We sell motion-control drives under our own name and have the motors made under contract. Our smallest drive needs a compact AC servo motor with built-in position feedback and two flying leads, for small packaging and assembly machines.

1. Output: 86 W at the shaft, up to 5,000 rpm; 0.18 N m continuous at stall, 0.36 N m peak. 230 V class drive with a 325 V DC bus. No brake.
2. Shaft load: 76 N radial at the middle of the key, together with 39 N pushing inward.
3. Mounting, to suit existing machines: 40 mm square flange; pilot 30 h7, 2.5 mm high; two M4 cap screws in opposite corners on a 46 mm circle, tightened from behind. Shaft 8 h6, ending 25 mm from the mounting face, with a 3 x 3 x 16 mm key.
4. At most 66 mm long behind the mounting face. Lead entries on one side only, within 36 mm of the shaft axis. At most 400 g with leads.
5. Feedback: 2,000 lines a turn, an index and three commutation signals, on 5 V.
6. Leads at least 250 mm long, ending in a four-way 6.35 mm Universal MATE-N-LOK plug and a fifteen-way Mini-Universal plug. Each lead must stand a 50 N pull.
7. Body to IP65; the plugs stay dry. The shaft seal must be replaceable without opening the motor.
8. Stall torque held indefinitely on a 200 x 200 x 6 mm aluminium plate in air at 40 °C.
9. All touchable metal of the body bonded to earth.
10. 20,000 a year, at a factory cost of no more than 45 euros.

The maker is a general motor manufacturer with press, winding, machining, grinding, heat-treatment, welding and electronics shops. It has regular suppliers of castings, forgings, profiles, powder-metal parts, sheet work, plastic and rubber mouldings, coatings and catalogue parts.

## Design

**What fits between two screw heads**

At 5,000 rpm, 86 W is 86 / 523.6 = 0.164 N m. Stall at 0.18 N m therefore sets the copper's heating, and 0.36 N m sets the magnetic loading.

The mounting screws set the section. An M4 cap head is 7 mm across and sits 23 mm from the axis. I relieve two corners to a 3.7 mm radius along the whole body, so that a key reaches both screws from behind. That leaves 19.3 mm from the axis to the outside.

One choice is a square stack of laminations with no housing. It gives the most iron, but every sheet edge becomes a joint that must keep out water jets. I take a closed frame with a 36 mm stator seat, which leaves a 1.3 mm wall at the reliefs.

For the winding I compare coils that span several teeth with one coil on each tooth. Spanning coils cross one another at the ends. Three layers of 1.9 mm stand 5.7 mm high at each end, which adds 7.6 mm to a 60 mm motor and breaks the 66 mm limit. So I use twelve teeth, twelve coils and eight poles.

The stack is 46 sheets of 0.35 mm, 16.1 mm long, with a 20 mm bore. Stall torque asks for a gap shear of 0.18 / (2π x 0.010² x 0.0161) = 18 kPa, which surface neodymium magnets can give. Each coil has 116 turns of 0.212 mm wire. I estimate 0.25 N m per ampere rms when hot, so stall takes 0.72 A. The line voltage induced at full speed is then √3 x 0.25 x 523.6 / 3 = 76 V, far below the 325 / √2 = 230 V of the bus.

Heat is the tight point. A phase of 10.9 ohm cold is about 14.8 ohm at 110 °C, so stall costs 3 x 0.72² x 14.8 = 23 W. The wire carries 20 A/mm². With an assumed 3 K/W to the air through the plate, the winding reaches 40 + 23 x 3 = about 110 °C. At standstill one phase can take double heat and reach 90 + 2 x 20 = 130 °C, the limit of the class B slot wedges, which must become class F.

**Holding the stator in a thin wall**

The frame is a 6063 extrusion, sawn to 24 mm and bored. A die-cast frame would need draft and machining stock around walls this thin, while a profile brings the reliefs and a locating groove at no cost per piece. The stack's rim is 36.04 mm at most in a 36 H7 seat. At 160 °C the frame opens by about 0.12 mm and drops over it. At the loose end of the tolerance there is no grip at all, so retaining compound carries the torque. A 2 mm tab in the 2.3 mm groove sets the angle.

An unbroken 0.2 mm epoxy skin insulates the iron. Moulded PBT formers carry the end turns, and the rear one also carries 24 terminal pins. A ring-shaped circuit board joins the coils in star, which replaces hand-joined wires.

**Rotor and shaft loads**

Sixteen magnets sit on two sintered cores, with a 0.3 mm gap to the stator. Twelve slots and eight poles repeat their cogging every 15°, so the rows stand 7.5° apart. One core serves for both rows, because its keyway is offset by half that angle and the second core is turned over. At 5,000 rpm a 0.64 g magnet pulls outward with about 1.5 N, so glue is enough.

The bearing centres are 32.3 mm apart and the radial load acts 20 mm ahead of the front one. The front bearing carries 76 x 52.3 / 32.3 = 123 N and the rear one 47 N. I use an 8 x 19 x 6 in front and a 6 x 13 x 5 behind. Bending in the 8 mm shaft at the front bearing is 32 x 1,520 / (π x 8³) = 30 MPa; tripled for notches that is 90 MPa, against about 250 MPa for C45 in reversed bending.

The front bearing takes thrust both ways, between a shoulder and a screwed steel plate. The rear one floats on a wave washer that gives about 9 N of preload.

A seal running on the bare shaft would have to pass the key, whose top stands 5.2 mm from the axis. I press on a stainless 14 mm collar instead. The seal runs on it and draws off forward, clear of the key. The collar also locks the bearing's inner ring. At its loosest fit, 0.005 mm, it presses with 43 MPa over 181 mm², which holds about 540 N at a friction of 0.07. The thrust is 39 N.

Both end brackets are A380 die castings, turned where they locate. Their spigots have 0.01 to 0.05 mm of play in the frame, which keeps the two bearings in line. Two M3 x 35 screws in the full corners clamp the body.

**An encoder built into the rear**

A complete bought encoder would, I expect, take around half of the 45 euros. I build one from a glass disc, an infrared emitter and a photo array on our own board. The disc must run 0.2 mm from its mask, and no stack of castings holds that. A shim chosen for each motor sets the gap. The disc has 0.2 mm of play on its hub, so it can be centred on the turning shaft before its glue cures.

**Leads that leave flat**

The 36 mm limit leaves 16 mm above the housing's side. A 7 mm cable that stood straight out would need 21 mm for a bend of three diameters. Both leads therefore leave along the body through low moulded blocks. The feedback lead leaves 55° off the shaft's direction, because the power block stands in its way.

Each block presses a nitrile seal that is gasket and cable bush in one. A ferrule crimped square on the jacket is boxed between ribs, so a pull goes to the block's screws and not to the inner connectors.

The green core ends in a lug on the rear bracket. Liquid gasket in the frame's joints could insulate the parts from each other, so a spring pin crosses each joint and carries earth forward.

The cover is painted, and the flat heads of plain screws need not cut through to its metal. One of its four screws therefore has a toothed washer that bites through the paint, and goes in dry. The 4.5 mm washer would foul the cover's barrel by 0.06 mm, so a shallow groove along the barrel makes way for it. The screw's hole lies outside the O-ring, and the frame's gasket closes its far end.

**Building and opening it**

The wound stator goes into the hot frame. The front bracket, with bearing, plate, rotor, collar and seal, enters from the front; the rear bracket closes the body. The phase plug is pushed in from the side and its block screwed down. Then come the emitter carrier, shim, hub, disc and board; the disc and the board are aligned before they are fixed. The signal plug is mated before the cover closes, and a loop of wire lets the cover lift off later with the plug still in.

**Check against the brief**

- **Output:** to be tested. By my estimate the peak needs 1.44 A rms. Iron and friction losses at full speed are still to be worked out.
- **Shaft load:** to be tested. Shaft stress and collar grip have ample margin; bearing life is to be confirmed with the supplier.
- **Mounting:** met, with a straight way to both screws.
- **Size and mass:** met. The body is 60 mm long against 66, the entries reach 32 mm from the axis against 36, and the mass is 350 g against 400.
- **Feedback:** the disc has the lines and signals, but the board's line driver isn't in the model yet and must be added. Signal quality is to be tested, and the mask gap worked out with the front bearing's axial play, as the thrust outweighs the preload.
- **Leads:** length and plugs are met, at about 290 mm or more. The 50 N pull is to be tested, the crimp's grip above all.
- **IP65:** to be tested. The power gasket is squeezed by 25% over the frame but by only about 15% at its rear edge, where the casting's draft falls away. Beside the block's feet it seals on about 0.8 mm. If it leaks, the bracket's side must be cast with stock and milled flush with the frame, and the feet trimmed.
- **Seal change:** met; the lip's 7 mm radius clears the key's 5.2 mm.
- **Stall heat:** to be tested. I estimate 90 °C at the housing against 100 °C for the nitrile seals, and only with the plate. Metal at 90 °C burns at a touch, so the mounting instructions must call for a vented guard wherever hands can reach the motor. The guard is shaped to each machine and isn't in the model; the buyer must confirm room for it. It costs some cooling, so the stall test must be repeated with one fitted.
- **Earth:** to be tested. Lug and spring pins reach both brackets and the frame, and the toothed washer reaches the cover through its paint. Before release this must be proved by measuring the resistance from the power plug's earth pin to the cover, the frame and the front bracket.
- **Cost:** not costed; a priced parts list must settle the 45 euros. The built-in encoder, the extruded frame and the die-cast brackets serve it.

Two more trade-offs remain. The frame wall is only 0.8 mm at the rear spigot beside the reliefs. The liquid gasket has just 0.6 mm there, so a smaller spigot stays open until the IP65 test. The coated stack ends 0.3 mm short of that spigot, so each stack is gauged under its bonding pressure, and sheets are left out or added until it lies within half a sheet of its drawn length.

design.py (build123d, millimetres) builds the pieces and their assembly, and ends with product, the parts list, where each made piece names the folder of its shop programs. Its other words: bodies: what moves as one, the first standing still; joins: how the copies of a body hold; joints: a tree, each at 0 in the pose drawn; cables: drawn only; order: each copy with the way it comes from, and how far; show: about six seconds of the product at work; stands: false if it is held, hung or bolted down; mounted: what a wall, door or bench holds; in_place: wound, tied or threaded where it sits; yearly: how many are made in a year; spec: the ratings, loads, sizes and flows of such a product; drives: what moves each axis; tools: tool points with their payload; tolerances: datums, sizes and fits that matter, by piece. Part 1 of 3:

FILE: design.py
"""AC servo motor, 40 mm flange, 86 W, 230 V class, with incremental encoder and two flying leads."""
import math
from itertools import accumulate

from build123d import *


# Coaxial pieces have z along the shaft, toward its output end; the cable side is -x and the label side +y.
# Names that end in _Z are stations along the shaft, from the mounting face.

# ---- Housing section and mounting face (40 mm servo flange: pilot 30 h7, two M4 on a 46 circle)
FLANGE = 40
CORNER_R = 1
BOLT_CIRCLE = 46
MOUNT_HOLE = 4.5
MOUNT_ANGLES = (45, 225)
TIE_ANGLES = (135, 315)
RELIEF_R = 3.7  # room for an M4 cap head
RELIEF_EDGE_R = 2.2
PILOT_D, PILOT_H = 30, 2.5  # the standard pilot
DRAFT, CORE_DRAFT = 1, 3  # outside and inside of castings
STOCK = 0.4  # machining stock on castings
LEAD = 0.3  # lead-in chamfers
SPIGOT_PLAY = 0.04  # under the cover
REGISTER_PLAY = 0.01  # H7/g6 between frame and brackets, which keeps both bearings in line
M2_CLEAR, M3_CLEAR = 2.4, 3.4
SUNK_HEAD = 4.5  # ISO 10642 M2

# ---- Bearings: bore, outside, width, outside of the inner ring, bore of the outer ring
FRONT_BEARING = (8, 19, 6, 11.5, 12)
REAR_BEARING = (6, 13, 5, 8.2, 8.6)
JOURNAL_GRIP = 0.004  # the journals at their largest, j5 in front and js6 behind; the output end lies as far under its size, h6
JOURNAL_BAND = (-0.002, JOURNAL_GRIP)  # 8 j5 under the front bearing and the collar
WAVE_OD, WAVE_ID, WAVE_T, WAVE_HIGH = 12.7, 10.2, 0.15, 0.9
WAVE_WASHER_FREE = 1.45  # 9 N of preload at the working height
SEAL_OD, SEAL_W, SEAL_GRIP = 20, 3, 0.2  # it is drawn off forward, over collar and key

# ---- Front bracket
FRONT_L, EAR_T = 7.5, 5
FRONT_SPIGOT_D, FRONT_SPIGOT_ID, FRONT_SPIGOT_H = 35, 32.6, 1.5
SEAL_STOP_D = 16.6  # wider than the collar, so the bracket comes off over it
POCKET_RADII, POCKET_FLOOR, RIB_W = (11.4, 15.6), 2.2, 5
RETAINER_OD, RETAINER_ID, RETAINER_T = 31, 16.6, 1.5
RETAINER_CIRCLE, RETAINER_ANGLES, RETAINER_SCREW_L = 24, (0, 120, 240), 5
BEARING_PROUD = 0.15  # the outer ring stands out of its seat, so the retainer clamps even the narrowest one

# ---- Frame
FRAME_L = 24
EXTRUDED_BORE = 34.2
STATOR_SEAT_D = 36  # H7, shrunk on the stack at 160 C over retaining compound
STATOR_KEY_ANGLE, GROOVE_W, GROOVE_REACH, GROOVE_R = 135, 2.3, 19.2, 0.5  # extruded groove that clocks the stack by its tab
SPRING_PIN_POINT, SPRING_PIN_DEPTH = (-17.8, 11.4), 4.3  # a pin across each joint face clocks the bracket and carries earth
SPRING_PIN_D, SPRING_PIN_L, SPRING_PIN_WALL, SPRING_PIN_SLOT = 1.5, 8, 0.3, 0.18  # ISO 8752
LABEL_L, LABEL_W, LABEL_T, LABEL_R = 28, 20, 0.1, 0.8
LABEL_X, LABEL_Z = -4, -22

# ---- Rear bracket
REAR_L, TIE_SEAT, TIE_L = 9.5, 6.5, 35
REAR_SPIGOT_D, REAR_SPIGOT_H = 37, 1.5
ROOM_D, ROOM_DEPTH = 34.8, 8
BOSS_D, BOSS_DEPTH, REAR_HOLE = 15.8, 2.3, 9  # rear bearing boss
BEARING_FLOOR = 8.7
WINDOW_W, WINDOW_DEPTH, WINDOW_DRAFT = 9.5, 7.8, 2  # way for the phase header and the earth core
COVER_SPIGOT_D, COVER_SPIGOT_H = 33.5, 3
CARRIER_SEAT_D, CARRIER_SEAT_H = 31.3, 2
EARTH_R, EARTH_ANGLE, EARTH_SCREW_L, EARTH_WASHER = 12.6, 95, 4, (5.5, 0.4, 9)  # the washer's diameter, thickness and teeth
LUG_HOLE, LUG_RING, LUG_T, LUG_HEADING = 2.7, 5, 0.4, 205  # ring terminal on the green core
LUG_BARREL_D, LUG_BARREL_L, LUG_REACH = 2.4, 4, 7.5

# ---- Encoder cover
COVER_L, COVER_D, COVER_FLANGE_T, COVER_EDGE_R = 19, 36.4, 3.3, 1.2
COVER_WALL = 1.7
COVER_SCREW_X, COVER_SCREW_Y, COVER_SCREW_L = 10.3, 17.6, 8
COVER_EARTH_WASHER, WASHER_WAY = (4.5, 0.3, 8), 5  # one cover screw bites through the paint; a groove in the barrel clears its washer
PAD_W, PAD_X, PAD_R = 24.4, 19.5, 2
COVER_WINDOW_W, COVER_WINDOW_L, COVER_WINDOW_R, COVER_WINDOW_Z = 9.6, 7.4, 1.6, -53.1
ORING_CORD, ORING_GROOVE_W, ORING_GROOVE_H = 1, 1.35, 0.75

# ---- Stator: 12 teeth, 116 turns of 0.212 wire on each, four coils in series a phase, 10.9 ohm, 0.25 N m per A rms when hot
TEETH, SHEETS, SHEET_T = 12, 46, 0.35
STATOR_D, STATOR_BORE, CORE_Z = 36.04, 20, -13.4
STATOR_UNDER = 0.07  # the stamped rim may lie this far under its size, never over it
TOOTH_W, SHOE_BACK, YOKE_FACE, SLOT_MOUTH, SLOT_R = 2.6, 10.8, 16, 1.4, 0.4
TAB_W, TAB_REACH = 2, 18.9
STACK_HOLE_D, STACK_HOLE_R, PEG_ANGLES = 1.4, 16.5, (0, 150, 210)  # unevenly spaced, so insulators and board fit one way only
COAT_T, COAT_D = 0.2, 35.9  # unbroken epoxy on slots, mouths, holes and end faces; bore and outside stay bare
WEDGE_T, WEDGE_EDGE = 0.2, 1.7  # a strip that shuts each slot; its edges from the middle of the teeth
INSULATOR_D, INSULATOR_BORE, INSULATOR_T, INSULATOR_H = 34, 20.2, 0.8, 2.9
PEG_D, PEG_L = 0.95, 1.4
POST_BORE, POST_LIFT = 18.6, 0.6  # behind the rotor the inner flanges thicken into posts for the terminal pins
TERMINAL_X, TERMINAL_Y, TERMINAL_D, TERMINAL_WAIST = 10.15, 1, 0.6, 0.4
TERMINAL_DEPTH, TERMINAL_L, TERMINAL_HOLE = 1.6, 4.2, 0.8
BOARD_LIFT, BOARD_SEAT_X, BOARD_SEAT = 1, 16.42, (1.05, 2.4)  # twelve seats hold the board 1.2 off the end turns
BOARD_PEG_D, BOARD_PEG_H, BOARD_NOTCH_W = 1, 1.2, 1.1
WIRE_D, WRAP_TURNS = 0.212, 3
COIL_END, COIL_INSET = 1.9, 0.05
NEEDLE_WAY = 0.9  # left free between two coils for the winding needle
BOARD_T = 1
RING_BOARD_D, RING_BOARD_BORE, TONGUE_R = 33.4, 18.1, 0.6
PHASE_PITCH, PHASE_LEG = 2.5, (3.6, 1.4)  # where a pin turns down, and its foot: no lead passes through the board
PHASE_HEADER = (5.4, 8, 2.8)  # deep, wide, high
PHASE_PLUG = (5, 7.1, 2.1)
PHASE_EAR = (5, 0.7, 4.05)  # two ears to pinch the plug by: length, thickness, reach from the middle
PHASE_MOUTH_X, PHASE_SOCKET = -19.4, 3.2
PHASE_PEG_AT, PHASE_PEG_D, PHASE_PEG_HOLE = 1.4, 0.9, 1  # the header's pegs take the plug's push
PHASE_CONTACT = (0.64, 1.5, 2.6)  # square pin, its terminal, how far it enters

# ---- Rotor: 8 poles in two rows, north and south outward by turns; air gap 0.3
SHAFT_D, SHAFT_OUT, SHAFT_CHAMFER = 8, 25, 0.5
SHOULDER_D, CORE_SEAT_D, NECK_D, HUB_SEAT_D = 10.5, 8.97, 7.5, 4.98
KEY_W, KEY_L, KEYWAY_DEPTH, KEY_Z = 3, 16, 1.8, 15.5  # DIN 6885 A 3 x 3 x 16
KEYWAY_W, KEY_ANGLE = 2.98, -45  # P9
ROTOR_KEY_L, CORE_KEYWAY_W, CORE_KEYWAY_DEPTH = 12, 3.1, 1.4  # DIN 6885 A 3 x 3 x 12
COLLAR_D, COLLAR_Z = 14, 6
COLLAR_NOSE_D, COLLAR_NOSE_L, COLLAR_BORE = 10.8, 0.6, 7.984  # the bore is 8 N6 at its smallest
POLES, ROW_L, ROW_SKEW = 8, 8, 7.5
ROTOR_AF, ROTOR_BORE = 15, 9
MAGNET_W, MAGNET_T, MAGNET_EDGE = 6, 2.2, 0.9

# ---- Encoder: 2000 lines, index and three commutation tracks
CARRIER_D, CARRIER_BORE, CARRIER_T, CARRIER_H = 31.2, 12, 1.8, 7.7
POST_D, POST_R, POST_ANGLES, BOARD_SCREW_L = 4, 13.4, (0, 120, 240), 4
CARRIER_SCREW_R, CARRIER_SCREW_ANGLES, CARRIER_SCREW_L, CARRIER_HOLE = 12.4, (30, 210), 5, 2.5
TRACK_R, TRACK_ANGLE = 9.2, 75  # the tracks fill a band 3 wide
EMITTER_D, EMITTER_H, EMITTER_LENS, EMITTER_FLOOR = 4, 3, 1.1, 1.1
NEST_D, NEST_H, NEST_SLOT = 6.4, 3.4, 2.9
EMITTER_LEAD_R, EMITTER_PITCH, EMITTER_LEAD_D, EMITTER_HOLE = 13.6, 1.6, 0.45, 0.7
HUB_Z, HUB_D, HUB_BORE, HUB_L = -43.9, 10, 5, 5.8
HUB_FLANGE_D, HUB_FLANGE_T, DISC_SEAT = 12, 0.9, 4.8
HUB_RECESS_D, HUB_RECESS, HUB_LEAD = 6.4, 2.3, 0.2
HUB_SCREW_L, HUB_WASHER, HUB_THREAD, HUB_DRAW = 5, (6, 0.5, 0), 5.4, 0.3  # the shaft ends short of the washer, so the screw draws the hub onto its shim
SHIM_D, SHIM_T = 10, 0.3  # DIN 988, picked from 0.1 to 0.5 by a height gauge for a gap of 0.2 between disc and mask
DISC_D, DISC_BORE, DISC_T, DISC_PLAY = 22, 9, 0.5, 0.2  # the play is room to centre the tracks on the turning shaft
SENSOR_W, SENSOR_T, MASK_W, MASK_T = 4, 1, 3.6, 0.3
ENCODER_BOARD_D, BOARD_HOLE = 31.6, 2.6  # the board shifts 0.3 each way on its screws, to line the mask up with the disc
JIG_HOLE, JIG_ANGLES = 1.5, (165, 320)  # for the two pins of the aligning stage
SIGNAL_PITCH, SIGNAL_COLUMNS = 1.27, 6
SIGNAL_HEADER = (7, 10, 4.4)  # deep, wide, high
SIGNAL_PLUG = (9, 8.6, 3.2)
SIGNAL_MOUTH, SIGNAL_SOCKET, PLUG_GRIP = (-2.5, -3.8), 3.6, 0.04  # it faces away from the window
SIGNAL_CONTACT = (0.4, 0.9, 2.8)
SIGNAL_LEGS = ((4, -1.5), (5.2, 1.5))  # lower and upper row: where a pin turns down, and its foot
SIGNAL_LOOP = [(-24.6, 1.6, -52), (-21.4, 2.5, -54.4), (-14.4, 1.8, -54.1), (-3.3, 7.3, -55.7), (8.6, 7.5, -56.1), (12.3, 5.5, -56.2),
               (13.9, 0.7, -55.9), (11.7, -3, -54.9), (8.6, -3.9, -54.4)]  # service loop from window to plug: the cover lifts 20 on it

# ---- Cable blocks, x along the shaft and z away from the motor; outlines are (rear, front, half width, corner radius)
BLOCK_WALL, BLOCK_SEAT, BLOCK_SCREW_Y, BLOCK_SCREW_L = 1.3, 2.4, 7.8, 6
BLOCK_NOTCH_W, BLOCK_EAR_R, BLOCK_EDGE_R = 4.6, 2.2, 0.5
GASKET_T, GASKET_FITTED, BUSH_WALL, BUSH_SQUEEZE = 1.6, 1.2, 1.05, 0.2
BLOCK_FLANGE_Y = 9.9
FOOT_TOE, FOOT_INSIDE, BLOCK_HOLE = 2, 5.85, 2.2  # two long feet stop the gasket's squeeze at 25%; their heels hold the nose down
BLOCK_THREAD = 3.6  # blind, so no water passes the gasket along a screw
SADDLE_RIB, SADDLE_LIFT, SADDLE_PLAY = 1.3, 0.6, 0.1  # two ribs and two cheeks box the ferrule in against pull, push and twist
POWER_BLOCK = dict(z=-33.8, face=FLANGE / 2, slope=DRAFT, high=10.8, foot=(-6.7, 13.5, 9, 2.5), top=(-4.3, 13.1, 8, 1.2), nose=False,
                   cable=7, cable_h=4.8, exit_x=0, exit_angle=0, bush=(11.4, 14), saddle=11, opening=(-5.4, 9.5))
ENCODER_BLOCK = dict(z=-54.6, face=PAD_X, slope=0, high=10.3, foot=(-5.3, 12.5, 9, 3), top=(-3.4, 12.1, 7.8, 1.2), nose=True,
                     cable=6.3, cable_h=4.7, exit_x=4.6, exit_angle=-55, bush=(5.4, 8.8), saddle=24, opening=(-2.2, 5.2))

# ---- Leads: plugs have x toward their mating end, and the middle of the wire face at the origin
CORE_D, SIGNAL_D = 1.7, 0.95
CORE_LAY, SIGNAL_LAY, POWER_TWIST = 1.25, 1.5, 180  # wires from the middle of their cable
PHASE_BENDS, PHASE_REACH = (5.1, 4.3, 5.1), 9  # the phase cores' fixed bends in the block, and their run to the jacket
JACKET_BORE, JACKET_GRIP, JACKET_END = 4.7, 0.3, 4.7
FERRULE_L, FERRULE_T, FERRULE_R, FERRULE_BITE = 2, 0.7, 1.5, 0.6  # crimped square, into the jacket
POWER_PITCH, POWER_WAYS = 6.35, 4  # Universal MATE-N-LOK
POWER_BODY, POWER_SILO_D, POWER_SILO_L, POWER_CAVITY = (19, 26.5, 8), 5.5, 13, 4.4
POWER_LATCH = [(7, 14.8), (7, 17.2), (9.5, 17.2), (10.5, 16.4), (23.5, 16.8), (23.5, 17.8), (26, 17.8), (29.5, 16.4), (29.5, 14.6), (19.5, 14.4), (18.5, 13), (15, 13), (14, 14.3)]
POWER_LATCH_H, POWER_HOOD, POWER_HOOD_WALL = 5, 2.5, 0.9
POWER_CONTACT = (2.1, 3.2, 8, 12, 9)  # pin and barrel diameters, the barrel's start and length, the pin's length
FEEDBACK_PITCH, FEEDBACK_COLUMNS, FEEDBACK_ROWS = 4.2, 5, 3  # Mini-Universal MATE-N-LOK
FEEDBACK_BODY, FEEDBACK_SILO_W, FEEDBACK_SILO_L, FEEDBACK_CAVITY = (14.5, 22.4, 14), 3.5, 9.3, 3.1
FEEDBACK_LATCH = [(5, 8.4), (5, 9.6), (21.5, 9.6), (23, 8), (20.5, 7.4), (20.5, 8.4), (13.5, 8.4), (13.5, 6.9), (11.5, 6.9), (11.5, 8.4)]
FEEDBACK_LATCH_W = 4
FEEDBACK_RIM_L, FEEDBACK_RIM_H = 1.5, 0.3
SIGNAL_WAIST, SIGNAL_SPREAD = (9, -3, 1), 1.6  # where the wires are still bunched, from the sleeve's mouth
FEEDBACK_CONTACT = (1.1, 2.1, 5, 10, 7)
POWER_SLEEVE = dict(long=27, jacket=8.3, bulge=9.2, neck=6.2, neck_bore=4.8, step=15.5)
FEEDBACK_SLEEVE = dict(long=28, jacket=7.5, bulge=8.2, neck=5.4, neck_bore=4.3, step=15)
POWER_PLUG_AT, POWER_PLUG_HEADING = (-120.9, -81.8), 124
FEEDBACK_PLUG_AT, FEEDBACK_PLUG_HEADING, FEEDBACK_PLUG_TILT = (-109.8, -25.6), 103, 18
POWER_SLEEVE_AT, POWER_SLEEVE_HEADING = (-85.8, -118.6), 130
FEEDBACK_SLEEVE_AT, FEEDBACK_SLEEVE_HEADING = (-95.9, -70), 114
POWER_RUN = [(-8.7, -28.6, 18.9), (4, -36.2, 16), (16.5, -44.9, 13), (26.9, -54.5, 10), (34.5, -66.6, 7), (38.2, -81.6, 4.8), (36.8, -98, 3.7), (31, -111.7, 3.6),
             (18.2, -126.8, 3.6), (1.1, -137.4, 3.6), (-14.7, -142.1, 3.6), (-29.9, -143.4, 3.6), (-44.8, -141.6, 3.6), (-59.6, -136.8, 3.6), (-74.7, -128.4, 4)]
FEEDBACK_RUN = [(-39.4, -25.8, 7.4), (-31.5, -27.5, 4), (-20.7, -31.2, 3.3), (-4.4, -40.3, 3.3), (5.6, -51.8, 3.3), (11.7, -66.6, 3.3), (12.3, -82.3, 3.3), (6.8, -98.5, 3.3),
                (-2.8, -110.6, 3.3), (-20.2, -120.6, 3.3), (-36, -122.7, 3.3), (-51.3, -119.6, 3.3), (-66.7, -111, 3.3), (-81.7, -95.3, 3.4)]

# ---- Stations
FRAME_Z = -FRONT_L
REAR_Z = FRAME_Z - FRAME_L
COVER_Z = REAR_Z - REAR_L
CARRIER_Z = COVER_Z - CARRIER_SEAT_H
CORE_L = SHEETS * SHEET_T
CORE_MID_Z = CORE_Z - CORE_L / 2
COATED_L = CORE_L + 2 * COAT_T
WOUND_L = COATED_L + 2 * INSULATOR_T
RING_BOARD_Z = CORE_MID_Z - COATED_L / 2 - INSULATOR_H - BOARD_LIFT
ROTOR_Z = CORE_MID_Z + ROW_L
BEARING_SHOULDER_Z = FRAME_Z + FRONT_BEARING[2]
REAR_BEARING_Z = REAR_Z - BEARING_FLOOR + WAVE_HIGH
REAR_SHOULDER_Z = REAR_BEARING_Z + REAR_BEARING[2]
HUB_SCREW_Z = HUB_Z - HUB_L + HUB_RECESS
SHAFT_END_Z = HUB_SCREW_Z + HUB_DRAW
ENCODER_BOARD_Z = CARRIER_Z - CARRIER_H
RETAINER_FACE_Z = FRAME_Z + BEARING_PROUD
RETAINER_THREAD = RETAINER_SCREW_L
TOOTH_ANGLES = [k * 360 / TEETH for k in range(TEETH)]
UP = (Align.CENTER, Align.CENTER, Align.MIN)
DOWN = (Align.CENTER, Align.CENTER, Align.MAX)


def polar(r, angle):
    return (r * math.cos(math.radians(angle)), r * math.sin(math.radians(angle)))


def swung(point, angle):
    """A point of the plane, turned about the origin."""
    c, s = polar(1, angle)
    return (point[0] * c - point[1] * s, point[0] * s + point[1] * c)


def lean(depth, angle=DRAFT):
    return depth * math.tan(math.radians(angle))


MOUNT_POINTS = [polar(BOLT_CIRCLE / 2, a) for a in MOUNT_ANGLES]
TIE_POINTS = [polar(BOLT_CIRCLE / 2, a) for a in TIE_ANGLES]
RETAINER_POINTS = [polar(RETAINER_CIRCLE / 2, a) for a in RETAINER_ANGLES]
COVER_POINTS = [(i * COVER_SCREW_X, j * COVER_SCREW_Y) for i, j in ((1, 1), (-1, 1), (-1, -1), (1, -1))]
CARRIER_POINTS = [polar(CARRIER_SCREW_R, a) for a in CARRIER_SCREW_ANGLES]
POST_POINTS = [polar(POST_R, a) for a in POST_ANGLES]
EARTH_POINT = polar(EARTH_R, EARTH_ANGLE)
STACK_POINTS = [polar(STACK_HOLE_R, a) for a in PEG_ANGLES]
TERMINAL_POINTS = [swung((TERMINAL_X, side * TERMINAL_Y), a) for a in TOOTH_ANGLES for side in (-1, 1)]
PHASE_WAYS = [(k * PHASE_PITCH, 0) for k in (-1, 0, 1)]
PHASE_PEG_POINTS = [(PHASE_MOUTH_X + PHASE_PEG_AT, side * PHASE_PITCH) for side in (-1, 1)]
JIG_POINTS = [polar(POST_R, a) for a in JIG_ANGLES]
SIGNAL_WAYS = [((i - (SIGNAL_COLUMNS - 1) / 2) * SIGNAL_PITCH, side * SIGNAL_PITCH / 2) for i in range(SIGNAL_COLUMNS) for side in (-1, 1)]
EMITTER_POINTS = [swung((EMITTER_LEAD_R, side * EMITTER_PITCH / 2), TRACK_ANGLE) for side in (-1, 1)]


# ================================================================ Sketches that several pieces share
def outline(corners, plane=Plane.XY):
    """A closed outline through (x, y) or (x, y, corner radius)."""
    with BuildSketch() as flat:
        Polygon(*[c[:2] for c in corners], align=None)
        for c in corners:
            if len(c) > 2 and c[2]:
                fillet(flat.vertices().sort_by_distance((c[0], c[1], 0))[0], c[2])
    face = flat.sketch.face()
    return plane * (face if face.normal_at().Z > 0 else -face)


def half_section(corners):
    """An outline of (radius, z) to revolve about z."""
    return outline(corners, Plane.XZ)


def housing_corners(reliefs, inset=0):
    """The square housing section, with the corners at these angles relieved for a screw head."""
    half, wall = FLANGE / 2 - inset, polar(BOLT_CIRCLE / 2, 45)[0] - RELIEF_R - inset
    relieved = [(half, wall, RELIEF_EDGE_R - inset), (wall, wall, RELIEF_R + inset), (wall, half, RELIEF_EDGE_R - inset)]
    return [(*swung(c, a - 45), c[2]) for a in (45, 135, 225, 315) for c in (relieved if a in reliefs else [(half, half, CORNER_R - inset)])]


def housing_section(reliefs, z=0, below_parting=0):
    return outline(housing_corners(reliefs, lean(below_parting)), Plane.XY.offset(z))


def slot_corners(coat=0):
    """One stator slot on the +x axis, from the lip of one tooth round to the lip of the next, inside a coat this thick."""
    half = 180 / TEETH
    shoe, yoke, flank, r = SHOE_BACK + coat, YOKE_FACE - coat, TOOTH_W / 2 + coat, SLOT_R - coat
    lip = lean(shoe, half) - (SLOT_MOUTH / 2 - coat) / polar(1, half)[0]
    side = [(*swung(p, -half), bend) for p, bend in (((shoe, lip), 0), ((shoe, flank), r), ((yoke, flank), r))]
    return side + [(yoke / polar(1, half)[0], 0, r)] + [(x, -y, bend) for x, y, bend in reversed(side)]


def slot_punch_corners(coat=0):
    """The slot with its mouth, which runs out into the bore."""
    inside, mouth = STATOR_BORE / 2 - 1, SLOT_MOUTH / 2 - coat
    return [(inside, -mouth, 0), *slot_corners(coat), (inside, mouth, 0)]


def toothed_ring(outer_d, bore, coat=0):
    slot = outline(slot_punch_corners(coat))
    with BuildSketch() as ring:
        Circle(outer_d / 2)
        Circle(bore / 2, mode=Mode.SUBTRACT)
        with PolarLocations(0, TEETH, start_angle=180 / TEETH):
            add(slot, mode=Mode.SUBTRACT)
    return ring.sketch


def keyed_circle(diameter, wide, reach):
    """A circle with the stack's tab, or the frame's groove for it."""
    tab = outline([(*swung((x, y * wide / 2), STATOR_KEY_ANGLE), r) for x, y, r in ((0, -1, 0), (reach, -1, GROOVE_R), (reach, 1, GROOVE_R), (0, 1, 0))])
    with BuildSketch() as keyed:
        Circle(diameter / 2)
        add(tab)
    return keyed.sketch


# ================================================================ Housing
def front_casting():
    """Die casting, parted at the mounting face."""
    back, tip = FRAME_Z - STOCK, FRAME_Z - FRONT_SPIGOT_H - STOCK
    pilot, spigot, inside = PILOT_D / 2 + STOCK, FRONT_SPIGOT_D / 2 + STOCK, FRONT_SPIGOT_ID / 2 - STOCK
    seat, mouth, seal = ((d - STOCK) / 2 for d in (FRONT_BEARING[1], SEAL_STOP_D, SEAL_OD))
    step = BEARING_SHOULDER_Z - STOCK
    with BuildPart() as casting:
        extrude(housing_section((), STOCK), amount=-(EAR_T + STOCK), taper=DRAFT)
        extrude(housing_section(MOUNT_ANGLES, -EAR_T, EAR_T + STOCK), amount=back + EAR_T, taper=DRAFT)
        with Locations((0, 0, STOCK)):
            Cone(pilot + lean(PILOT_H, CORE_DRAFT), pilot, PILOT_H, align=UP)
        flare = lean(FRONT_SPIGOT_H, CORE_DRAFT)
        revolve(half_section([(inside - flare, back), (inside, tip), (spigot, tip), (spigot + flare, back)]), Axis.Z)
        revolve(half_section([(0, back), (seat, back), (seat - lean(step - back, CORE_DRAFT), step), (mouth, step),
                              (mouth - lean(STOCK - step, CORE_DRAFT), STOCK), (seal - lean(PILOT_H, 2 * CORE_DRAFT), STOCK), (seal, PILOT_H + STOCK), (0, PILOT_H + STOCK)]),
                Axis.Z, mode=Mode.SUBTRACT)
        with BuildSketch(Plane.XY.offset(back)) as pockets:
            Circle(POCKET_RADII[1])
            Circle(POCKET_RADII[0], mode=Mode.SUBTRACT)
            with PolarLocations(RETAINER_CIRCLE / 2, len(RETAINER_ANGLES), start_angle=RETAINER_ANGLES[0]):
                Rectangle(2 * RIB_W, RIB_W, mode=Mode.SUBTRACT)
            fillet(pockets.vertices(), 1.4)
        extrude(amount=-POCKET_FLOOR - back, taper=CORE_DRAFT, mode=Mode.SUBTRACT)
        fillet(casting.edges().filter_by_position(Axis.Z, -POCKET_FLOOR - 0.01, -POCKET_FLOOR + 0.01).filter_by(lambda e: (e @ 0).length > POCKET_RADII[0]), 0.6)
    return casting.part


def front_turned():
    """Turned faces of the front bracket as (radius, z): seal seat, pilot and face; spigot; bearing seat."""
    pilot, spigot, tip = PILOT_D / 2, (FRONT_SPIGOT_D - REGISTER_PLAY) / 2, FRAME_Z - FRONT_SPIGOT_H
    seal, seat, stop = SEAL_OD / 2, FRONT_BEARING[1] / 2, SEAL_STOP_D / 2
    return dict(
        seal=[(seal + LEAD, PILOT_H), (seal, PILOT_H - LEAD), (seal, PILOT_H - SEAL_W), (stop, PILOT_H - SEAL_W)],
        pilot=[(pilot - LEAD, PILOT_H), (pilot, PILOT_H - LEAD), (pilot, 0), (FLANGE * 0.75, 0)],
        spigot=[(spigot - LEAD, tip), (spigot, tip + LEAD), (spigot, FRAME_Z), (FLANGE * 0.75, FRAME_Z)],
        bearing=[(FRONT_SPIGOT_ID / 2, tip), (FRONT_SPIGOT_ID / 2, RETAINER_FACE_Z), (seat + LEAD, RETAINER_FACE_Z), (seat, RETAINER_FACE_Z + LEAD),
                 (seat, BEARING_SHOULDER_Z), (stop, BEARING_SHOULDER_Z)])


def make_front_bracket():
    casting, faces = front_casting(), front_turned()
    with BuildPart() as bracket:
        add(casting)
        revolve(half_section(faces["seal"][::-1] + faces["pilot"] + faces["spigot"][::-1] + faces["bearing"]), Axis.Z, mode=Mode.INTERSECT)
        with Locations(*MOUNT_POINTS):
            Hole(MOUNT_HOLE / 2)
        with Locations(*TIE_POINTS):
            Hole(3 / 2)  # M3
        with Locations(*[(*p, RETAINER_FACE_Z) for p in RETAINER_POINTS]):
            Cylinder(2 / 2, RETAINER_THREAD, align=UP, mode=Mode.SUBTRACT)  # M2, blind
        with Locations((*SPRING_PIN_POINT, FRAME_Z)):
            Cylinder(SPRING_PIN_D / 2, SPRING_PIN_DEPTH, align=UP, mode=Mode.SUBTRACT)
    return bracket.part


def frame_bore():
    """(radius, z) from the rear face to the front one: spigot seat, stator seat and its shoulder, spigot seat."""
    rear, seat, front = REAR_SPIGOT_D / 2, STATOR_SEAT_D / 2, FRONT_SPIGOT_D / 2
    step, shoulder = -FRAME_L + REAR_SPIGOT_H + 0.2, CORE_Z + COAT_T - FRAME_Z
    return [(rear + 0.2, -FRAME_L), (rear, -FRAME_L + 0.2), (rear, step), (seat + LEAD, step), (seat, step + LEAD),
            (seat, shoulder), (front, shoulder), (front, -LEAD), (front + LEAD, 0)]


def make_frame():
    cored = keyed_circle(EXTRUDED_BORE, GROOVE_W, GROOVE_REACH)
    with BuildPart() as frame:
        extrude(housing_section(MOUNT_ANGLES), amount=-FRAME_L)
        extrude(cored, amount=-FRAME_L, mode=Mode.SUBTRACT)
        revolve(half_section([(0, -FRAME_L), *frame_bore(), (0, 0)]), Axis.Z, mode=Mode.SUBTRACT)
        with Locations(*TIE_POINTS):
            Hole(M3_CLEAR / 2)
        with Locations((*SPRING_PIN_POINT, 0), (*SPRING_PIN_POINT, -FRAME_L)):
            Cylinder(SPRING_PIN_D / 2, 2 * SPRING_PIN_DEPTH, mode=Mode.SUBTRACT)
    return frame.part


def rear_form():
    """The outside of the rear die casting, parted at the face toward the frame."""
    back, tip = -REAR_L - STOCK, -REAR_L - COVER_SPIGOT_H - STOCK
    spigot, rim, seat = REAR_SPIGOT_D / 2 + STOCK, COVER_SPIGOT_D / 2 + STOCK, CARRIER_SEAT_D / 2 - STOCK
    floor = back - CARRIER_SEAT_H
    with BuildPart() as form:
        extrude(housing_section(MOUNT_ANGLES, STOCK), amount=-(TIE_SEAT + STOCK), taper=DRAFT)
        extrude(housing_section(MOUNT_ANGLES + TIE_ANGLES, -TIE_SEAT, TIE_SEAT + STOCK), amount=back + TIE_SEAT, taper=DRAFT)
        with Locations((0, 0, STOCK)):
            Cone(spigot + lean(REAR_SPIGOT_H, CORE_DRAFT), spigot, REAR_SPIGOT_H, align=UP)
        revolve(half_section([(0, back), (0, floor), (seat - lean(floor - tip, 2 * CORE_DRAFT), floor), (seat, tip), (rim, tip),
                              (rim + lean(COVER_SPIGOT_H, CORE_DRAFT), back)]), Axis.Z)
    return form.part


def rear_casting():
    form = rear_form()
    top, boss_top, pocket = REAR_SPIGOT_H + STOCK, -BOSS_DEPTH + STOCK, -BEARING_FLOOR + STOCK
    bore, hole, bottom = REAR_BEARING[1] / 2 - STOCK / 2, REAR_HOLE / 2 - STOCK / 2, -REAR_L - CARRIER_SEAT_H - STOCK
    with BuildPart() as room:
        revolve(half_section([(0, top), (ROOM_D / 2, top), (ROOM_D / 2 - lean(top + ROOM_DEPTH, CORE_DRAFT), -ROOM_DEPTH, 0.8),
                              (BOSS_D / 2 + lean(boss_top + ROOM_DEPTH, CORE_DRAFT), -ROOM_DEPTH, 0.8), (BOSS_D / 2, boss_top), (bore, boss_top),
                              (bore - lean(boss_top - pocket, CORE_DRAFT), pocket), (hole, pocket), (hole - lean(pocket - bottom, 2 * CORE_DRAFT), bottom), (0, bottom)]), Axis.Z)
        flare = lean(top + WINDOW_DEPTH, WINDOW_DRAFT)
        window = [(-WINDOW_W / 2 - flare, top), (-WINDOW_W / 2, -WINDOW_DEPTH, 0.8), (WINDOW_W / 2, -WINDOW_DEPTH, 0.8), (WINDOW_W / 2 + flare, top)]
        extrude(outline(window, Plane.YZ.offset(-FLANGE / 2 - 1)), amount=6.5)
    with BuildPart() as casting:
        add(form)
        add(room.part, mode=Mode.SUBTRACT)
    return casting.part


def rear_turned():
    """Turned faces of the rear bracket as (radius, z)."""
    spigot, bore = (REAR_SPIGOT_D - REGISTER_PLAY) / 2, REAR_BEARING[1] / 2 + 0.005
    rim, seat, tip, floor = (COVER_SPIGOT_D - SPIGOT_PLAY) / 2, CARRIER_SEAT_D / 2, -REAR_L - COVER_SPIGOT_H, -REAR_L - CARRIER_SEAT_H
    return dict(
        bearing=[(BOSS_D / 2 + 1, -BOSS_DEPTH), (bore + LEAD, -BOSS_DEPTH), (bore, -BOSS_DEPTH - LEAD), (bore, -BEARING_FLOOR), (REAR_HOLE / 2, -BEARING_FLOOR), (REAR_HOLE / 2, floor)],
        spigot=[(spigot - LEAD, REAR_SPIGOT_H), (spigot, REAR_SPIGOT_H - LEAD), (spigot, 0), (FLANGE * 0.75, 0)],
        rim=[(rim - LEAD, tip), (rim, tip + LEAD), (rim, -REAR_L), (FLANGE * 0.75, -REAR_L)],
        seat=[(seat + LEAD, tip), (seat, tip + LEAD), (seat, floor)])


def make_rear_bracket():
    casting, faces = rear_casting(), rear_turned()
    with BuildPart() as bracket:
        add(casting)
        revolve(half_section(faces["bearing"][::-1] + [(BOSS_D / 2 + 1, REAR_SPIGOT_H)] + faces["spigot"] + faces["rim"][::-1] + faces["seat"]), Axis.Z, mode=Mode.INTERSECT)
        with Locations(*TIE_POINTS):
            Hole(M3_CLEAR / 2)
        with Locations(*COVER_POINTS, *CARRIER_POINTS):
            Hole(2 / 2)  # M2
        with Locations(EARTH_POINT):
            Hole(2.5 / 2)  # M2.5
        with Locations(SPRING_PIN_POINT):
            Cylinder(SPRING_PIN_D / 2, SPRING_PIN_DEPTH, align=DOWN, mode=Mode.SUBTRACT)
        with Locations(*block_screw_places(POWER_BLOCK, REAR_Z)):
            Cylinder(2 / 2, BLOCK_THREAD, align=DOWN, mode=Mode.SUBTRACT)  # M2, blind
    return bracket.part


def block_screw_places(block, origin_z):
    """Where a block's screws enter the side face of the piece that starts at this station."""
    return [Location((-block["face"], side * BLOCK_SCREW_Y, block["z"] - origin_z), (0, -90, 0)) for side in (-1, 1)]


def cover_form():
    """The outside of the cover's die casting, parted at its mouth."""
    with BuildSketch(Plane.XY.offset(-COVER_FLANGE_T)) as barrel:
        Circle(COVER_D / 2)
        with Locations((-FLANGE / 2 + lean(COVER_FLANGE_T + STOCK), 0)):
            Rectangle(FLANGE / 2, PAD_W, align=(Align.MIN, Align.CENTER))
        fillet(barrel.vertices().filter_by(lambda v: v.X < 0), PAD_R)
    with BuildPart() as form:
        extrude(barrel.sketch, amount=COVER_FLANGE_T - COVER_L, taper=DRAFT)
        fillet(form.faces().sort_by(Axis.Z)[0].edges(), COVER_EDGE_R)
        extrude(housing_section(MOUNT_ANGLES + TIE_ANGLES, STOCK), amount=-(COVER_FLANGE_T + STOCK), taper=DRAFT)
        with Locations((*COVER_POINTS[-1], -COVER_FLANGE_T)):  # way for the earth screw's washer
            Cone(WASHER_WAY / 2 + lean(COVER_L), WASHER_WAY / 2, COVER_L, align=DOWN, mode=Mode.SUBTRACT)
    return form.part


def cover_casting():
    form, mouth, floor = cover_form(), COVER_D / 2 - COVER_WALL + 0.05, COVER_WALL - COVER_L
    with BuildPart() as casting:
        add(form)
        revolve(half_section([(0, STOCK), (mouth, STOCK), (mouth - lean(STOCK - floor, 1.5 * DRAFT), floor, 1), (0, floor)]), Axis.Z, mode=Mode.SUBTRACT)
    return casting.part


def cover_mouth():
    """(radius, z) of the O-ring recess and the seat for the rear bracket's spigot."""
    seat, groove, depth = COVER_SPIGOT_D / 2, COVER_SPIGOT_D / 2 + ORING_GROOVE_W, -COVER_SPIGOT_H - 0.3
    return [(groove, 0), (groove, -ORING_GROOVE_H), (seat, -ORING_GROOVE_H), (seat, depth), (seat - 0.6, depth - 0.6)]


def make_encoder_cover():
    casting, mouth = cover_casting(), cover_mouth()
    with BuildPart() as cover:
        add(casting)
        split(bisect_by=Plane.XY, keep=Keep.BOTTOM)
        split(bisect_by=Plane.YZ.offset(-PAD_X), keep=Keep.TOP)
        revolve(half_section([(0, 0), *mouth, (0, mouth[-1][1])]), Axis.Z, mode=Mode.SUBTRACT)
        with Locations(*COVER_POINTS):
            Hole(M2_CLEAR / 2, COVER_FLANGE_T)
        with BuildSketch(Plane.YZ.offset(-PAD_X)):
            with Locations((0, COVER_WINDOW_Z - COVER_Z)):
                RectangleRounded(COVER_WINDOW_W, COVER_WINDOW_L, COVER_WINDOW_R)
        extrude(amount=5, mode=Mode.SUBTRACT)
        with Locations(*block_screw_places(ENCODER_BLOCK, COVER_Z)):
            Cylinder(2 / 2, BLOCK_THREAD, align=DOWN, mode=Mode.SUBTRACT)  # M2, blind
    return cover.part


def make_bearing_retainer():
    with BuildPart() as retainer:
        with BuildSketch():
            Circle(RETAINER_OD / 2)
            Circle(RETAINER_ID / 2, mode=Mode.SUBTRACT)
        extrude(amount=RETAINER_T)
        with Locations(*[(*p, RETAINER_T) for p in RETAINER_POINTS]):
            CounterSinkHole(M2_CLEAR / 2, SUNK_HEAD / 2, counter_sink_angle=90)
    return retainer.part


def make_label():
    with BuildPart() as label:
        with BuildSketch():
            RectangleRounded(LABEL_L, LABEL_W, LABEL_R)
        extrude(amount=LABEL_T)
    return label.part


# ================================================================ Stator
def lamination_section():
    ring, blank = toothed_ring(2 * TAB_REACH + 1, STATOR_BORE), keyed_circle(STATOR_D, TAB_W, TAB_REACH)
    with BuildSketch() as section:
        add(ring)
        add(blank, mode=Mode.INTERSECT)
        with Locations(*STACK_POINTS):
            Circle(STACK_HOLE_D / 2, mode=Mode.SUBTRACT)  # for the stacking jig's pins, then the insulators' pegs
    return section.sketch


def make_lamination():
    section = lamination_section()
    with BuildPart() as sheet:
        extrude(section, amount=SHEET_T)
    return sheet.part


def make_stack_insulation():
    """The epoxy that is fused onto the bonded stack: one skin without a joint between winding and iron."""
    ring, iron = toothed_ring(COAT_D, STATOR_BORE, COAT_T), lamination_section()
    with BuildPart() as skin:
        extrude(ring, amount=COATED_L / 2, both=True)
        with Locations(*STACK_POINTS):
            Hole(STACK_HOLE_D / 2 - COAT_T)
        extrude(iron, amount=CORE_L / 2, both=True, mode=Mode.SUBTRACT)
    return skin.part


def coil_former(bore):
    """A bed for each coil's end between an inner and an outer flange, and pegs that enter the stack."""
    ring = toothed_ring(INSULATOR_D, bore, COAT_T)
    with BuildPart() as former:
        extrude(ring, amount=INSULATOR_H)
        with BuildSketch(Plane.XY.offset(INSULATOR_T)):
            with PolarLocations((SHOE_BACK + YOKE_FACE) / 2, TEETH):
                Rectangle(YOKE_FACE - SHOE_BACK - 2 * COAT_T, TOOTH_W + 2 * SLOT_R)
        extrude(amount=INSULATOR_H, mode=Mode.SUBTRACT)
        with Locations(*STACK_POINTS):
            Cone(PEG_D / 2 - lean(PEG_L, CORE_DRAFT), PEG_D / 2, PEG_L, align=DOWN)
    return former.part


def make_end_insulator():
    return coil_former(INSULATOR_BORE)


def make_terminal_pin():
    """Its waist anchors it in the moulding."""
    with BuildPart() as pin:
        Cylinder(TERMINAL_D / 2, TERMINAL_L, align=UP)
        chamfer(pin.edges().filter_by(GeomType.CIRCLE).sort_by(Axis.Z)[-1], TERMINAL_D / 4)
        with BuildSketch(Plane.XY.offset(TERMINAL_DEPTH / 3)):
            Circle(TERMINAL_D)
            Circle(TERMINAL_WAIST / 2, mode=Mode.SUBTRACT)
        extrude(amount=TERMINAL_DEPTH / 3, mode=Mode.SUBTRACT)
    return pin.part


TERMINAL_PLACES = [Pos(x, -y, INSULATOR_H - TERMINAL_DEPTH) for x, y in TERMINAL_POINTS]


def make_terminal_insulator():
    """The rear coil former, moulded round the terminal pins, with seats and pegs for the winding board."""
    former, pin = coil_former(POST_BORE), make_terminal_pin()
    with BuildPart() as insulator:
        add(former)
        Cone(INSULATOR_BORE / 2, POST_BORE / 2, POST_LIFT, align=UP, mode=Mode.SUBTRACT)
        with BuildSketch(Plane.XY.offset(INSULATOR_H)):
            with PolarLocations(BOARD_SEAT_X, TEETH):
                Rectangle(*BOARD_SEAT)
        extrude(amount=BOARD_LIFT)
        with Locations(*[(*polar(BOARD_SEAT_X, a), INSULATOR_H + BOARD_LIFT) for a in PEG_ANGLES]):
            Cone(BOARD_PEG_D / 2, BOARD_PEG_D / 2 - lean(BOARD_PEG_H, CORE_DRAFT), BOARD_PEG_H, align=UP)
        with Locations(*TERMINAL_PLACES):
            add(pin, mode=Mode.SUBTRACT)
    return insulator.part


def make_slot_wedge():
    """Slid in between the coils and the shoes of two teeth, from flange to flange."""
    half, shoe = 180 / TEETH, SHOE_BACK + COAT_T
    apex = [(x / polar(1, half)[0], 0) for x in (shoe, shoe + WEDGE_T)]
    edge = [swung((x, WEDGE_EDGE), -half) for x in (shoe, shoe + WEDGE_T)]
    with BuildPart() as wedge:
        extrude(outline([apex[0], *edge, apex[1], *[(x, -y) for x, y in reversed(edge)]]), amount=COATED_L / 2 + INSULATOR_H, both=True)
    return wedge.part


def make_coil():
    """The winding on the tooth at +x; the winder leads each end over the inner flange and wraps it round its terminal pin."""
    inner, outer = SHOE_BACK + COAT_T + WEDGE_T, YOKE_FACE - COAT_T - COIL_INSET
    flange, wrap = -COATED_L / 2 - INSULATOR_H, TERMINAL_D / 2 + WIRE_D
    with BuildPart() as coil:
        for radius in (inner, outer):
            with BuildSketch(Plane.YZ.offset(radius)):
                RectangleRounded(2 * (lean(radius, 180 / TEETH) - NEEDLE_WAY / 2), WOUND_L + 2 * COIL_END, COIL_END - 0.3)
        loft(ruled=True)
        Box(2 * YOKE_FACE, TOOTH_W + 2 * COAT_T, WOUND_L, mode=Mode.SUBTRACT)
        for y in (-TERMINAL_Y, TERMINAL_Y):
            start, turn = (TERMINAL_X, y, flange - WIRE_D), inner + 3 * WIRE_D
            with BuildLine() as tail:
                FilletPolyline(start, (turn, y, flange - WIRE_D), (turn, y, flange + COIL_END / 2), radius=2 * WIRE_D)
            with BuildSketch(Plane(start, z_dir=(1, 0, 0))):
                Circle(WIRE_D / 2)
            sweep(path=tail.line)
            with Locations((TERMINAL_X, y, flange)):
                Cylinder(wrap, WRAP_TURNS * WIRE_D, align=DOWN)
                Cylinder(TERMINAL_D / 2, WRAP_TURNS * WIRE_D, align=DOWN, mode=Mode.SUBTRACT)
    return coil.part


def winding_board_section():
    """A ring with a tongue that carries the header out to the window, and notches for the insulator's pegs."""
    with BuildSketch() as section:
        Circle(RING_BOARD_D / 2)
        Rectangle(-PHASE_MOUTH_X, PHASE_HEADER[1], align=(Align.MAX, Align.CENTER))
        fillet(section.vertices().filter_by(lambda v: v.X < 0), TONGUE_R)
        with Locations(*[Rot(0, 0, a) * Pos(BOARD_SEAT_X + 1, 0) for a in PEG_ANGLES]):
            SlotCenterToCenter(2, BOARD_NOTCH_W, mode=Mode.SUBTRACT)
        Circle(RING_BOARD_BORE / 2, mode=Mode.SUBTRACT)
    return section.sketch


def make_winding_board():
    section = winding_board_section()
    with BuildPart() as board:
        extrude(section, amount=BOARD_T)
        with Locations(*TERMINAL_POINTS):
            Hole(TERMINAL_HOLE / 2)
        with Locations(*PHASE_PEG_POINTS):
            Hole(PHASE_PEG_HOLE / 2)
    return board.part


# ================================================================ Rotor
def shaft_profile():
    """(radius, z) from the output end to the encoder end."""
    out, front, rear = (SHAFT_D - JOURNAL_GRIP) / 2, (FRONT_BEARING[0] + JOURNAL_GRIP) / 2, (REAR_BEARING[0] + JOURNAL_GRIP) / 2
    shoulder, core, neck, hub = SHOULDER_D / 2, CORE_SEAT_D / 2, NECK_D / 2, HUB_SEAT_D / 2
    core_end, step = ROTOR_Z - 2 * ROW_L - 0.7, HUB_Z + SHIM_T
    return [(out - SHAFT_CHAMFER, SHAFT_OUT), (out, SHAFT_OUT - SHAFT_CHAMFER), (out, COLLAR_Z), (front, COLLAR_Z), (front, FRAME_Z), (shoulder, FRAME_Z),
            (shoulder, ROTOR_Z), (core, ROTOR_Z), (core, core_end), (neck, core_end - 1), (neck, REAR_SHOULDER_Z), (rear, REAR_SHOULDER_Z),
            (rear, step + 0.2), (rear - 0.2, step), (hub, step), (hub, SHAFT_END_Z + LEAD), (hub - LEAD, SHAFT_END_Z)]


KEYWAYS = [(SHAFT_D, KEY_Z, KEY_L), (CORE_SEAT_D, CORE_MID_Z, ROTOR_KEY_L)]  # seat, middle, length


def make_shaft():
    """Output end 8 h6. Both keyways face +x."""
    with BuildPart() as shaft:
        revolve(half_section([(0, SHAFT_OUT), *shaft_profile(), (0, SHAFT_END_Z)]), Axis.Z)
        for seat, middle, long in KEYWAYS:
            with BuildSketch(Plane.YZ.offset(seat / 2 - KEYWAY_DEPTH)):
                with Locations((0, middle)):
                    SlotOverall(long, KEYWAY_W, rotation=90)
            extrude(amount=KEY_W, mode=Mode.SUBTRACT)
        with Locations((0, 0, SHAFT_END_Z)):
            Cylinder(2.5 / 2, HUB_THREAD, align=UP, mode=Mode.SUBTRACT)  # M2.5, blind
    return shaft.part


def collar_profile():
    """(radius, z) from the nose, which bears on the inner ring only, to the lead-in for the seal's lip."""
    nose, rim, long = COLLAR_NOSE_D / 2, COLLAR_D / 2, COLLAR_Z - BEARING_SHOULDER_Z
    return [(nose, 0), (nose, COLLAR_NOSE_L), (rim - LEAD, COLLAR_NOSE_L), (rim, COLLAR_NOSE_L + LEAD), (rim, long - SHAFT_CHAMFER), (rim - SHAFT_CHAMFER, long)]


def make_collar():
    """Locks the front bearing and carries the seal's lip. Warmed to 220 C it slides over the output end and is pressed home dry; a puller takes it off with the bearing."""
    profile, bore = collar_profile(), COLLAR_BORE / 2
    with BuildPart() as collar:
        revolve(half_section([(bore, LEAD), (bore + LEAD, 0), *profile, (bore, profile[-1][1])]), Axis.Z)
    return collar.part


def rotor_core_section():
    with BuildSketch() as section:
        RegularPolygon(ROTOR_AF / 2, POLES, major_radius=False, rotation=180 / POLES)
        fillet(section.vertices(), 0.5)
    return section.sketch


def core_keyway():
    """Lies half the skew off a pole, so a core that is turned over stands one skew from its mate."""
    top = ROTOR_BORE / 2 + CORE_KEYWAY_DEPTH
    return outline([(*swung((x, y * CORE_KEYWAY_W / 2), ROW_SKEW / 2), r) for x, y, r in ((0, -1, 0), (top, -1, 0.2), (top, 1, 0.2), (0, 1, 0))])


def make_rotor_core():
    section, keyway = rotor_core_section(), core_keyway()
    with BuildPart() as core:
        extrude(section, amount=ROW_L)
        Hole(ROTOR_BORE / 2)
        chamfer(core.edges().filter_by(GeomType.CIRCLE).filter_by(lambda e: abs(e.radius - ROTOR_BORE / 2) < 0.01), LEAD)
        extrude(keyway, amount=ROW_L, mode=Mode.SUBTRACT)
    return core.part


def make_magnet():
    with BuildPart() as magnet:
        with BuildSketch():
            with BuildLine():
                Polyline((MAGNET_EDGE, MAGNET_W / 2), (0, MAGNET_W / 2), (0, -MAGNET_W / 2), (MAGNET_EDGE, -MAGNET_W / 2))
                ThreePointArc((MAGNET_EDGE, -MAGNET_W / 2), (MAGNET_T, 0), (MAGNET_EDGE, MAGNET_W / 2))
            make_face()
        extrude(amount=ROW_L - 0.1)
    return magnet.part


# ================================================================ Encoder
def make_encoder_carrier(tapped=True):
    """Stands on z = 0 and reaches toward -z."""
    with BuildPart() as carrier:
        with BuildSketch():
            Circle(CARRIER_D / 2)
        extrude(amount=-CARRIER_T, taper=CORE_DRAFT)
        with Locations(*[(*p, -CARRIER_T) for p in POST_POINTS]):
            Cone(POST_D / 2 - 0.1, POST_D / 2 + 0.08, CARRIER_H - CARRIER_T, align=DOWN)
        with Locations(Rot(0, 0, TRACK_ANGLE) * Pos(TRACK_R, 0)):
            with Locations((0, 0, -CARRIER_T)):
                Cone(NEST_D / 2 - 0.2, NEST_D / 2 - 0.1, NEST_H - CARRIER_T, align=DOWN)
            with Locations((0, 0, -EMITTER_FLOOR)):
                Cone(EMITTER_D / 2 + 0.15, EMITTER_D / 2 + 0.03, NEST_H - EMITTER_FLOOR, align=DOWN, mode=Mode.SUBTRACT)
        with BuildSketch(Plane.XY.offset(-CARRIER_T)):  # way for the emitter's leads
            with Locations(Rot(0, 0, TRACK_ANGLE) * Pos(TRACK_R + NEST_D / 3, 0)):
                Rectangle(NEST_D / 2, NEST_SLOT)
        extrude(amount=CARRIER_T - NEST_H, taper=-CORE_DRAFT, mode=Mode.SUBTRACT)
        for d, points in ((CARRIER_BORE - 0.4, [(0, 0)]), (CARRIER_HOLE, CARRIER_POINTS)):
            with Locations(*points):
                Cone(d / 2 + lean(CARRIER_T, 2 * CORE_DRAFT), d / 2, CARRIER_T, align=DOWN, mode=Mode.SUBTRACT)
        if tapped:
            with Locations(*POST_POINTS):
                Hole(2 / 2)  # M2
    return carrier.part


def hub_profile():
    """(radius, z) from the disc's end to the face toward the bearing."""
    spigot, flange, body = (DISC_BORE - DISC_PLAY) / 2, HUB_FLANGE_D / 2, HUB_D / 2
    return [(spigot - LEAD, -HUB_L), (spigot, LEAD - HUB_L), (spigot, -DISC_SEAT), (flange, -DISC_SEAT), (flange, HUB_FLANGE_T - DISC_SEAT),
            (body, HUB_FLANGE_T - DISC_SEAT), (body, -LEAD), (body - LEAD, 0)]


def make_encoder_hub():
    bore, recess, floor = HUB_BORE / 2, HUB_RECESS_D / 2, HUB_RECESS - HUB_L
    with BuildPart() as hub:
        revolve(half_section([(bore, floor), (recess, floor), (recess, -HUB_L), *hub_profile(), (bore + HUB_LEAD, 0), (bore, -HUB_LEAD)]), Axis.Z)
    return hub.part


def make_shim():
    with BuildPart() as shim:
        Cylinder(SHIM_D / 2, SHIM_T, align=UP)
        Hole(HUB_BORE / 2)
    return shim.part

def make_code_disc():
    with BuildPart() as disc:
        Cylinder(DISC_D / 2, DISC_T, align=DOWN)
        Hole(DISC_BORE / 2)
    return disc.part


def make_chip(wide, thick):
    with BuildPart() as chip:
        Box(wide, wide, thick, align=UP)
    return chip.part


def make_emitter():
    """Lensed can that shines toward -z, its leads formed out along +x and down to the board."""
    reach, lead_z = EMITTER_LEAD_R - TRACK_R, -EMITTER_H / 2
    with BuildPart() as emitter:
        with BuildSketch(Plane.XZ):
            with BuildLine():
                Polyline((0, -EMITTER_H - EMITTER_LENS), (0, 0), (EMITTER_D / 2, 0), (EMITTER_D / 2, -EMITTER_H), (EMITTER_D / 2 - 0.3, -EMITTER_H))
                TangentArc((0, -EMITTER_H - EMITTER_LENS), (EMITTER_D / 2 - 0.3, -EMITTER_H), tangent=(1, 0))
            make_face()
        revolve(axis=Axis.Z)
        for y in (-EMITTER_PITCH / 2, EMITTER_PITCH / 2):
            with BuildLine() as lead:
                FilletPolyline((0, y, lead_z), (reach, y, lead_z), (reach, y, EMITTER_FLOOR - CARRIER_H - BOARD_T - 0.8), radius=0.8)
            with BuildSketch(Plane((0, y, lead_z), z_dir=(1, 0, 0))):
                Circle(EMITTER_LEAD_D / 2)
            sweep(path=lead.line)
    return emitter.part


def make_encoder_board():
    """Lies face down in the motor, so its y is the motor's -y."""
    with BuildPart() as board:
        Cylinder(ENCODER_BOARD_D / 2, BOARD_T, align=UP)
        with Locations(*POST_POINTS):
            Hole(BOARD_HOLE / 2)
        with Locations(*[(x, -y) for x, y in EMITTER_POINTS]):
            Hole(EMITTER_HOLE / 2)
        with Locations(*[(x, -y) for x, y in JIG_POINTS]):
            Hole(JIG_HOLE / 2)
    return board.part


def make_inner_plug(size, ways, contact):
    """Crimp housing that is pushed in along +x, its nose at the origin; a rib keys it."""
    with BuildPart() as plug:
        Box(*size, align=(Align.MAX, Align.CENTER, Align.CENTER))
        chamfer(plug.faces().sort_by(Axis.X)[-1].edges(), LEAD)
        with Locations((-LEAD, size[1] / 4, size[2] / 2)):
            Box(size[0] - LEAD, 1, 0.5, align=(Align.MAX, Align.CENTER, Align.MIN))
        with BuildSketch(Plane.YZ):
            with Locations(*ways):
                Rectangle(contact[1], contact[1])
        extrude(amount=-size[0], mode=Mode.SUBTRACT)
    return plug.part


def make_phase_plug():
    housing, (long, thick, reach) = make_inner_plug(PHASE_PLUG, PHASE_WAYS, PHASE_CONTACT), PHASE_EAR
    with BuildPart() as plug:
        add(housing)
        with Locations(*[(-PHASE_SOCKET - 0.2, side * (reach - thick / 2)) for side in (-1, 1)]):
            Box(long, thick, PHASE_PLUG[2], align=(Align.MAX, Align.CENTER, Align.CENTER))
    return plug.part


def make_terminal(size, contact):
    pin, wide, enters = contact
    with BuildPart() as terminal:
        Box(size[0], wide, wide, align=(Align.MAX, Align.CENTER, Align.CENTER))
        Box(enters + 0.3, pin, pin, align=(Align.MAX, Align.CENTER, Align.CENTER), mode=Mode.SUBTRACT)
    return terminal.part


def make_header_pin(wide, corners):
    """A square pin bent along these corners (x, z)."""
    with BuildPart() as pin:
        with BuildLine(Plane.XZ) as path:
            FilletPolyline(*corners, radius=0.7 * wide)
        with BuildSketch(Plane((corners[0][0], 0, corners[0][1]), x_dir=(0, 1, 0), z_dir=(1, 0, 0))):
            Rectangle(wide, wide)
        sweep(path=path.line)
    return pin.part


def make_phase_pin():
    (wide, _, enters), high, (leg, foot) = PHASE_CONTACT, PHASE_HEADER[2] / 2, PHASE_LEG
    return make_header_pin(wide, [(PHASE_SOCKET - enters, high), (leg, high), (leg, wide / 2), (leg + foot, wide / 2)])


def make_signal_pin(row):
    (wide, _, enters), high, (leg, foot) = SIGNAL_CONTACT, SIGNAL_HEADER[2] / 2 + SIGNAL_WAYS[row][1], SIGNAL_LEGS[row]
    return make_header_pin(wide, [(SIGNAL_SOCKET - enters, high), (leg, high), (leg, wide / 2), (leg + foot, wide / 2)])


def make_header(size, plug, socket, pins, ways, pegs=()):
    """Side-entry header that stands on z = 0, its mouth at x = 0 and facing -x."""
    with BuildPart() as header:
        Box(*size, align=(Align.MIN, Align.CENTER, Align.MIN))
        with Locations((0, 0, size[2] / 2)):
            Box(socket, plug[1] - PLUG_GRIP, plug[2] - PLUG_GRIP, align=(Align.MIN, Align.CENTER, Align.CENTER), mode=Mode.SUBTRACT)
            with Locations((0, plug[1] / 4, 0)):
                Box(socket, 1.2, size[2], align=(Align.MIN, Align.CENTER, Align.MIN), mode=Mode.SUBTRACT)
        with Locations(*[(0, y) for y, _ in ways[::len(pins)]]):
            add(pins, mode=Mode.SUBTRACT)
        for x, y in pegs:
            with Locations((x - PHASE_MOUTH_X, y)):
                Cylinder(PHASE_PEG_D / 2, 0.8 * BOARD_T, align=DOWN)
    return header.part


# ================================================================ Cable blocks
def block_outline(block, z, inset=0, flange=0):
    """The section of a block at this height above its foot; the flange widens it, and runs out thin round a nose."""
    share = z / block["high"]
    rear, front, half, r = (a + (b - a) * share for a, b in zip(block["foot"], block["top"]))
    rear, front, half, r = rear + inset, front - inset + (flange / 3 if block["nose"] else 0), half - inset + flange, max(r - inset, 0.5)
    nose = half - 0.4 if block["nose"] else max(r / 2, 0.5)
    return outline([(rear, -half, r), (front, -half, nose), (front, half, nose), (rear, half, r)], Plane.XY.offset(z))


def flange_outline(block, z):
    return block_outline(block, z, flange=BLOCK_FLANGE_Y - block["foot"][2])


def screw_notches(z, grow=0, heel=0):
    """Room for both screw heads, open to the sides; with a heel it runs on to the rear."""
    half, floor = BLOCK_NOTCH_W / 2 + grow, BLOCK_SCREW_Y - BLOCK_EAR_R - grow
    return [outline([(-half - heel, side * floor, 1.4 + grow), (half, side * floor, 1.4 + grow), (half, side * 14), (-half - heel, side * 14)], Plane.XY.offset(z)) for side in (-1, 1)]


def foot_zones(z):
    """Where the feet stand in place of the gasket: under each screw and on to the rear."""
    return [outline([(-10, side * FOOT_INSIDE), (FOOT_TOE, side * FOOT_INSIDE, 1.4), (FOOT_TOE, side * 14), (-10, side * 14)], Plane.XY.offset(z)) for side in (-1, 1)]


def exit_plane(block, along):
    """Square to the cable where it leaves the block; x across, y up from the block's foot."""
    way = polar(1, block["exit_angle"])
    return Plane((block["exit_x"] + along * way[0], along * way[1], 0), x_dir=(-way[1], way[0], 0), z_dir=(*way, 0))
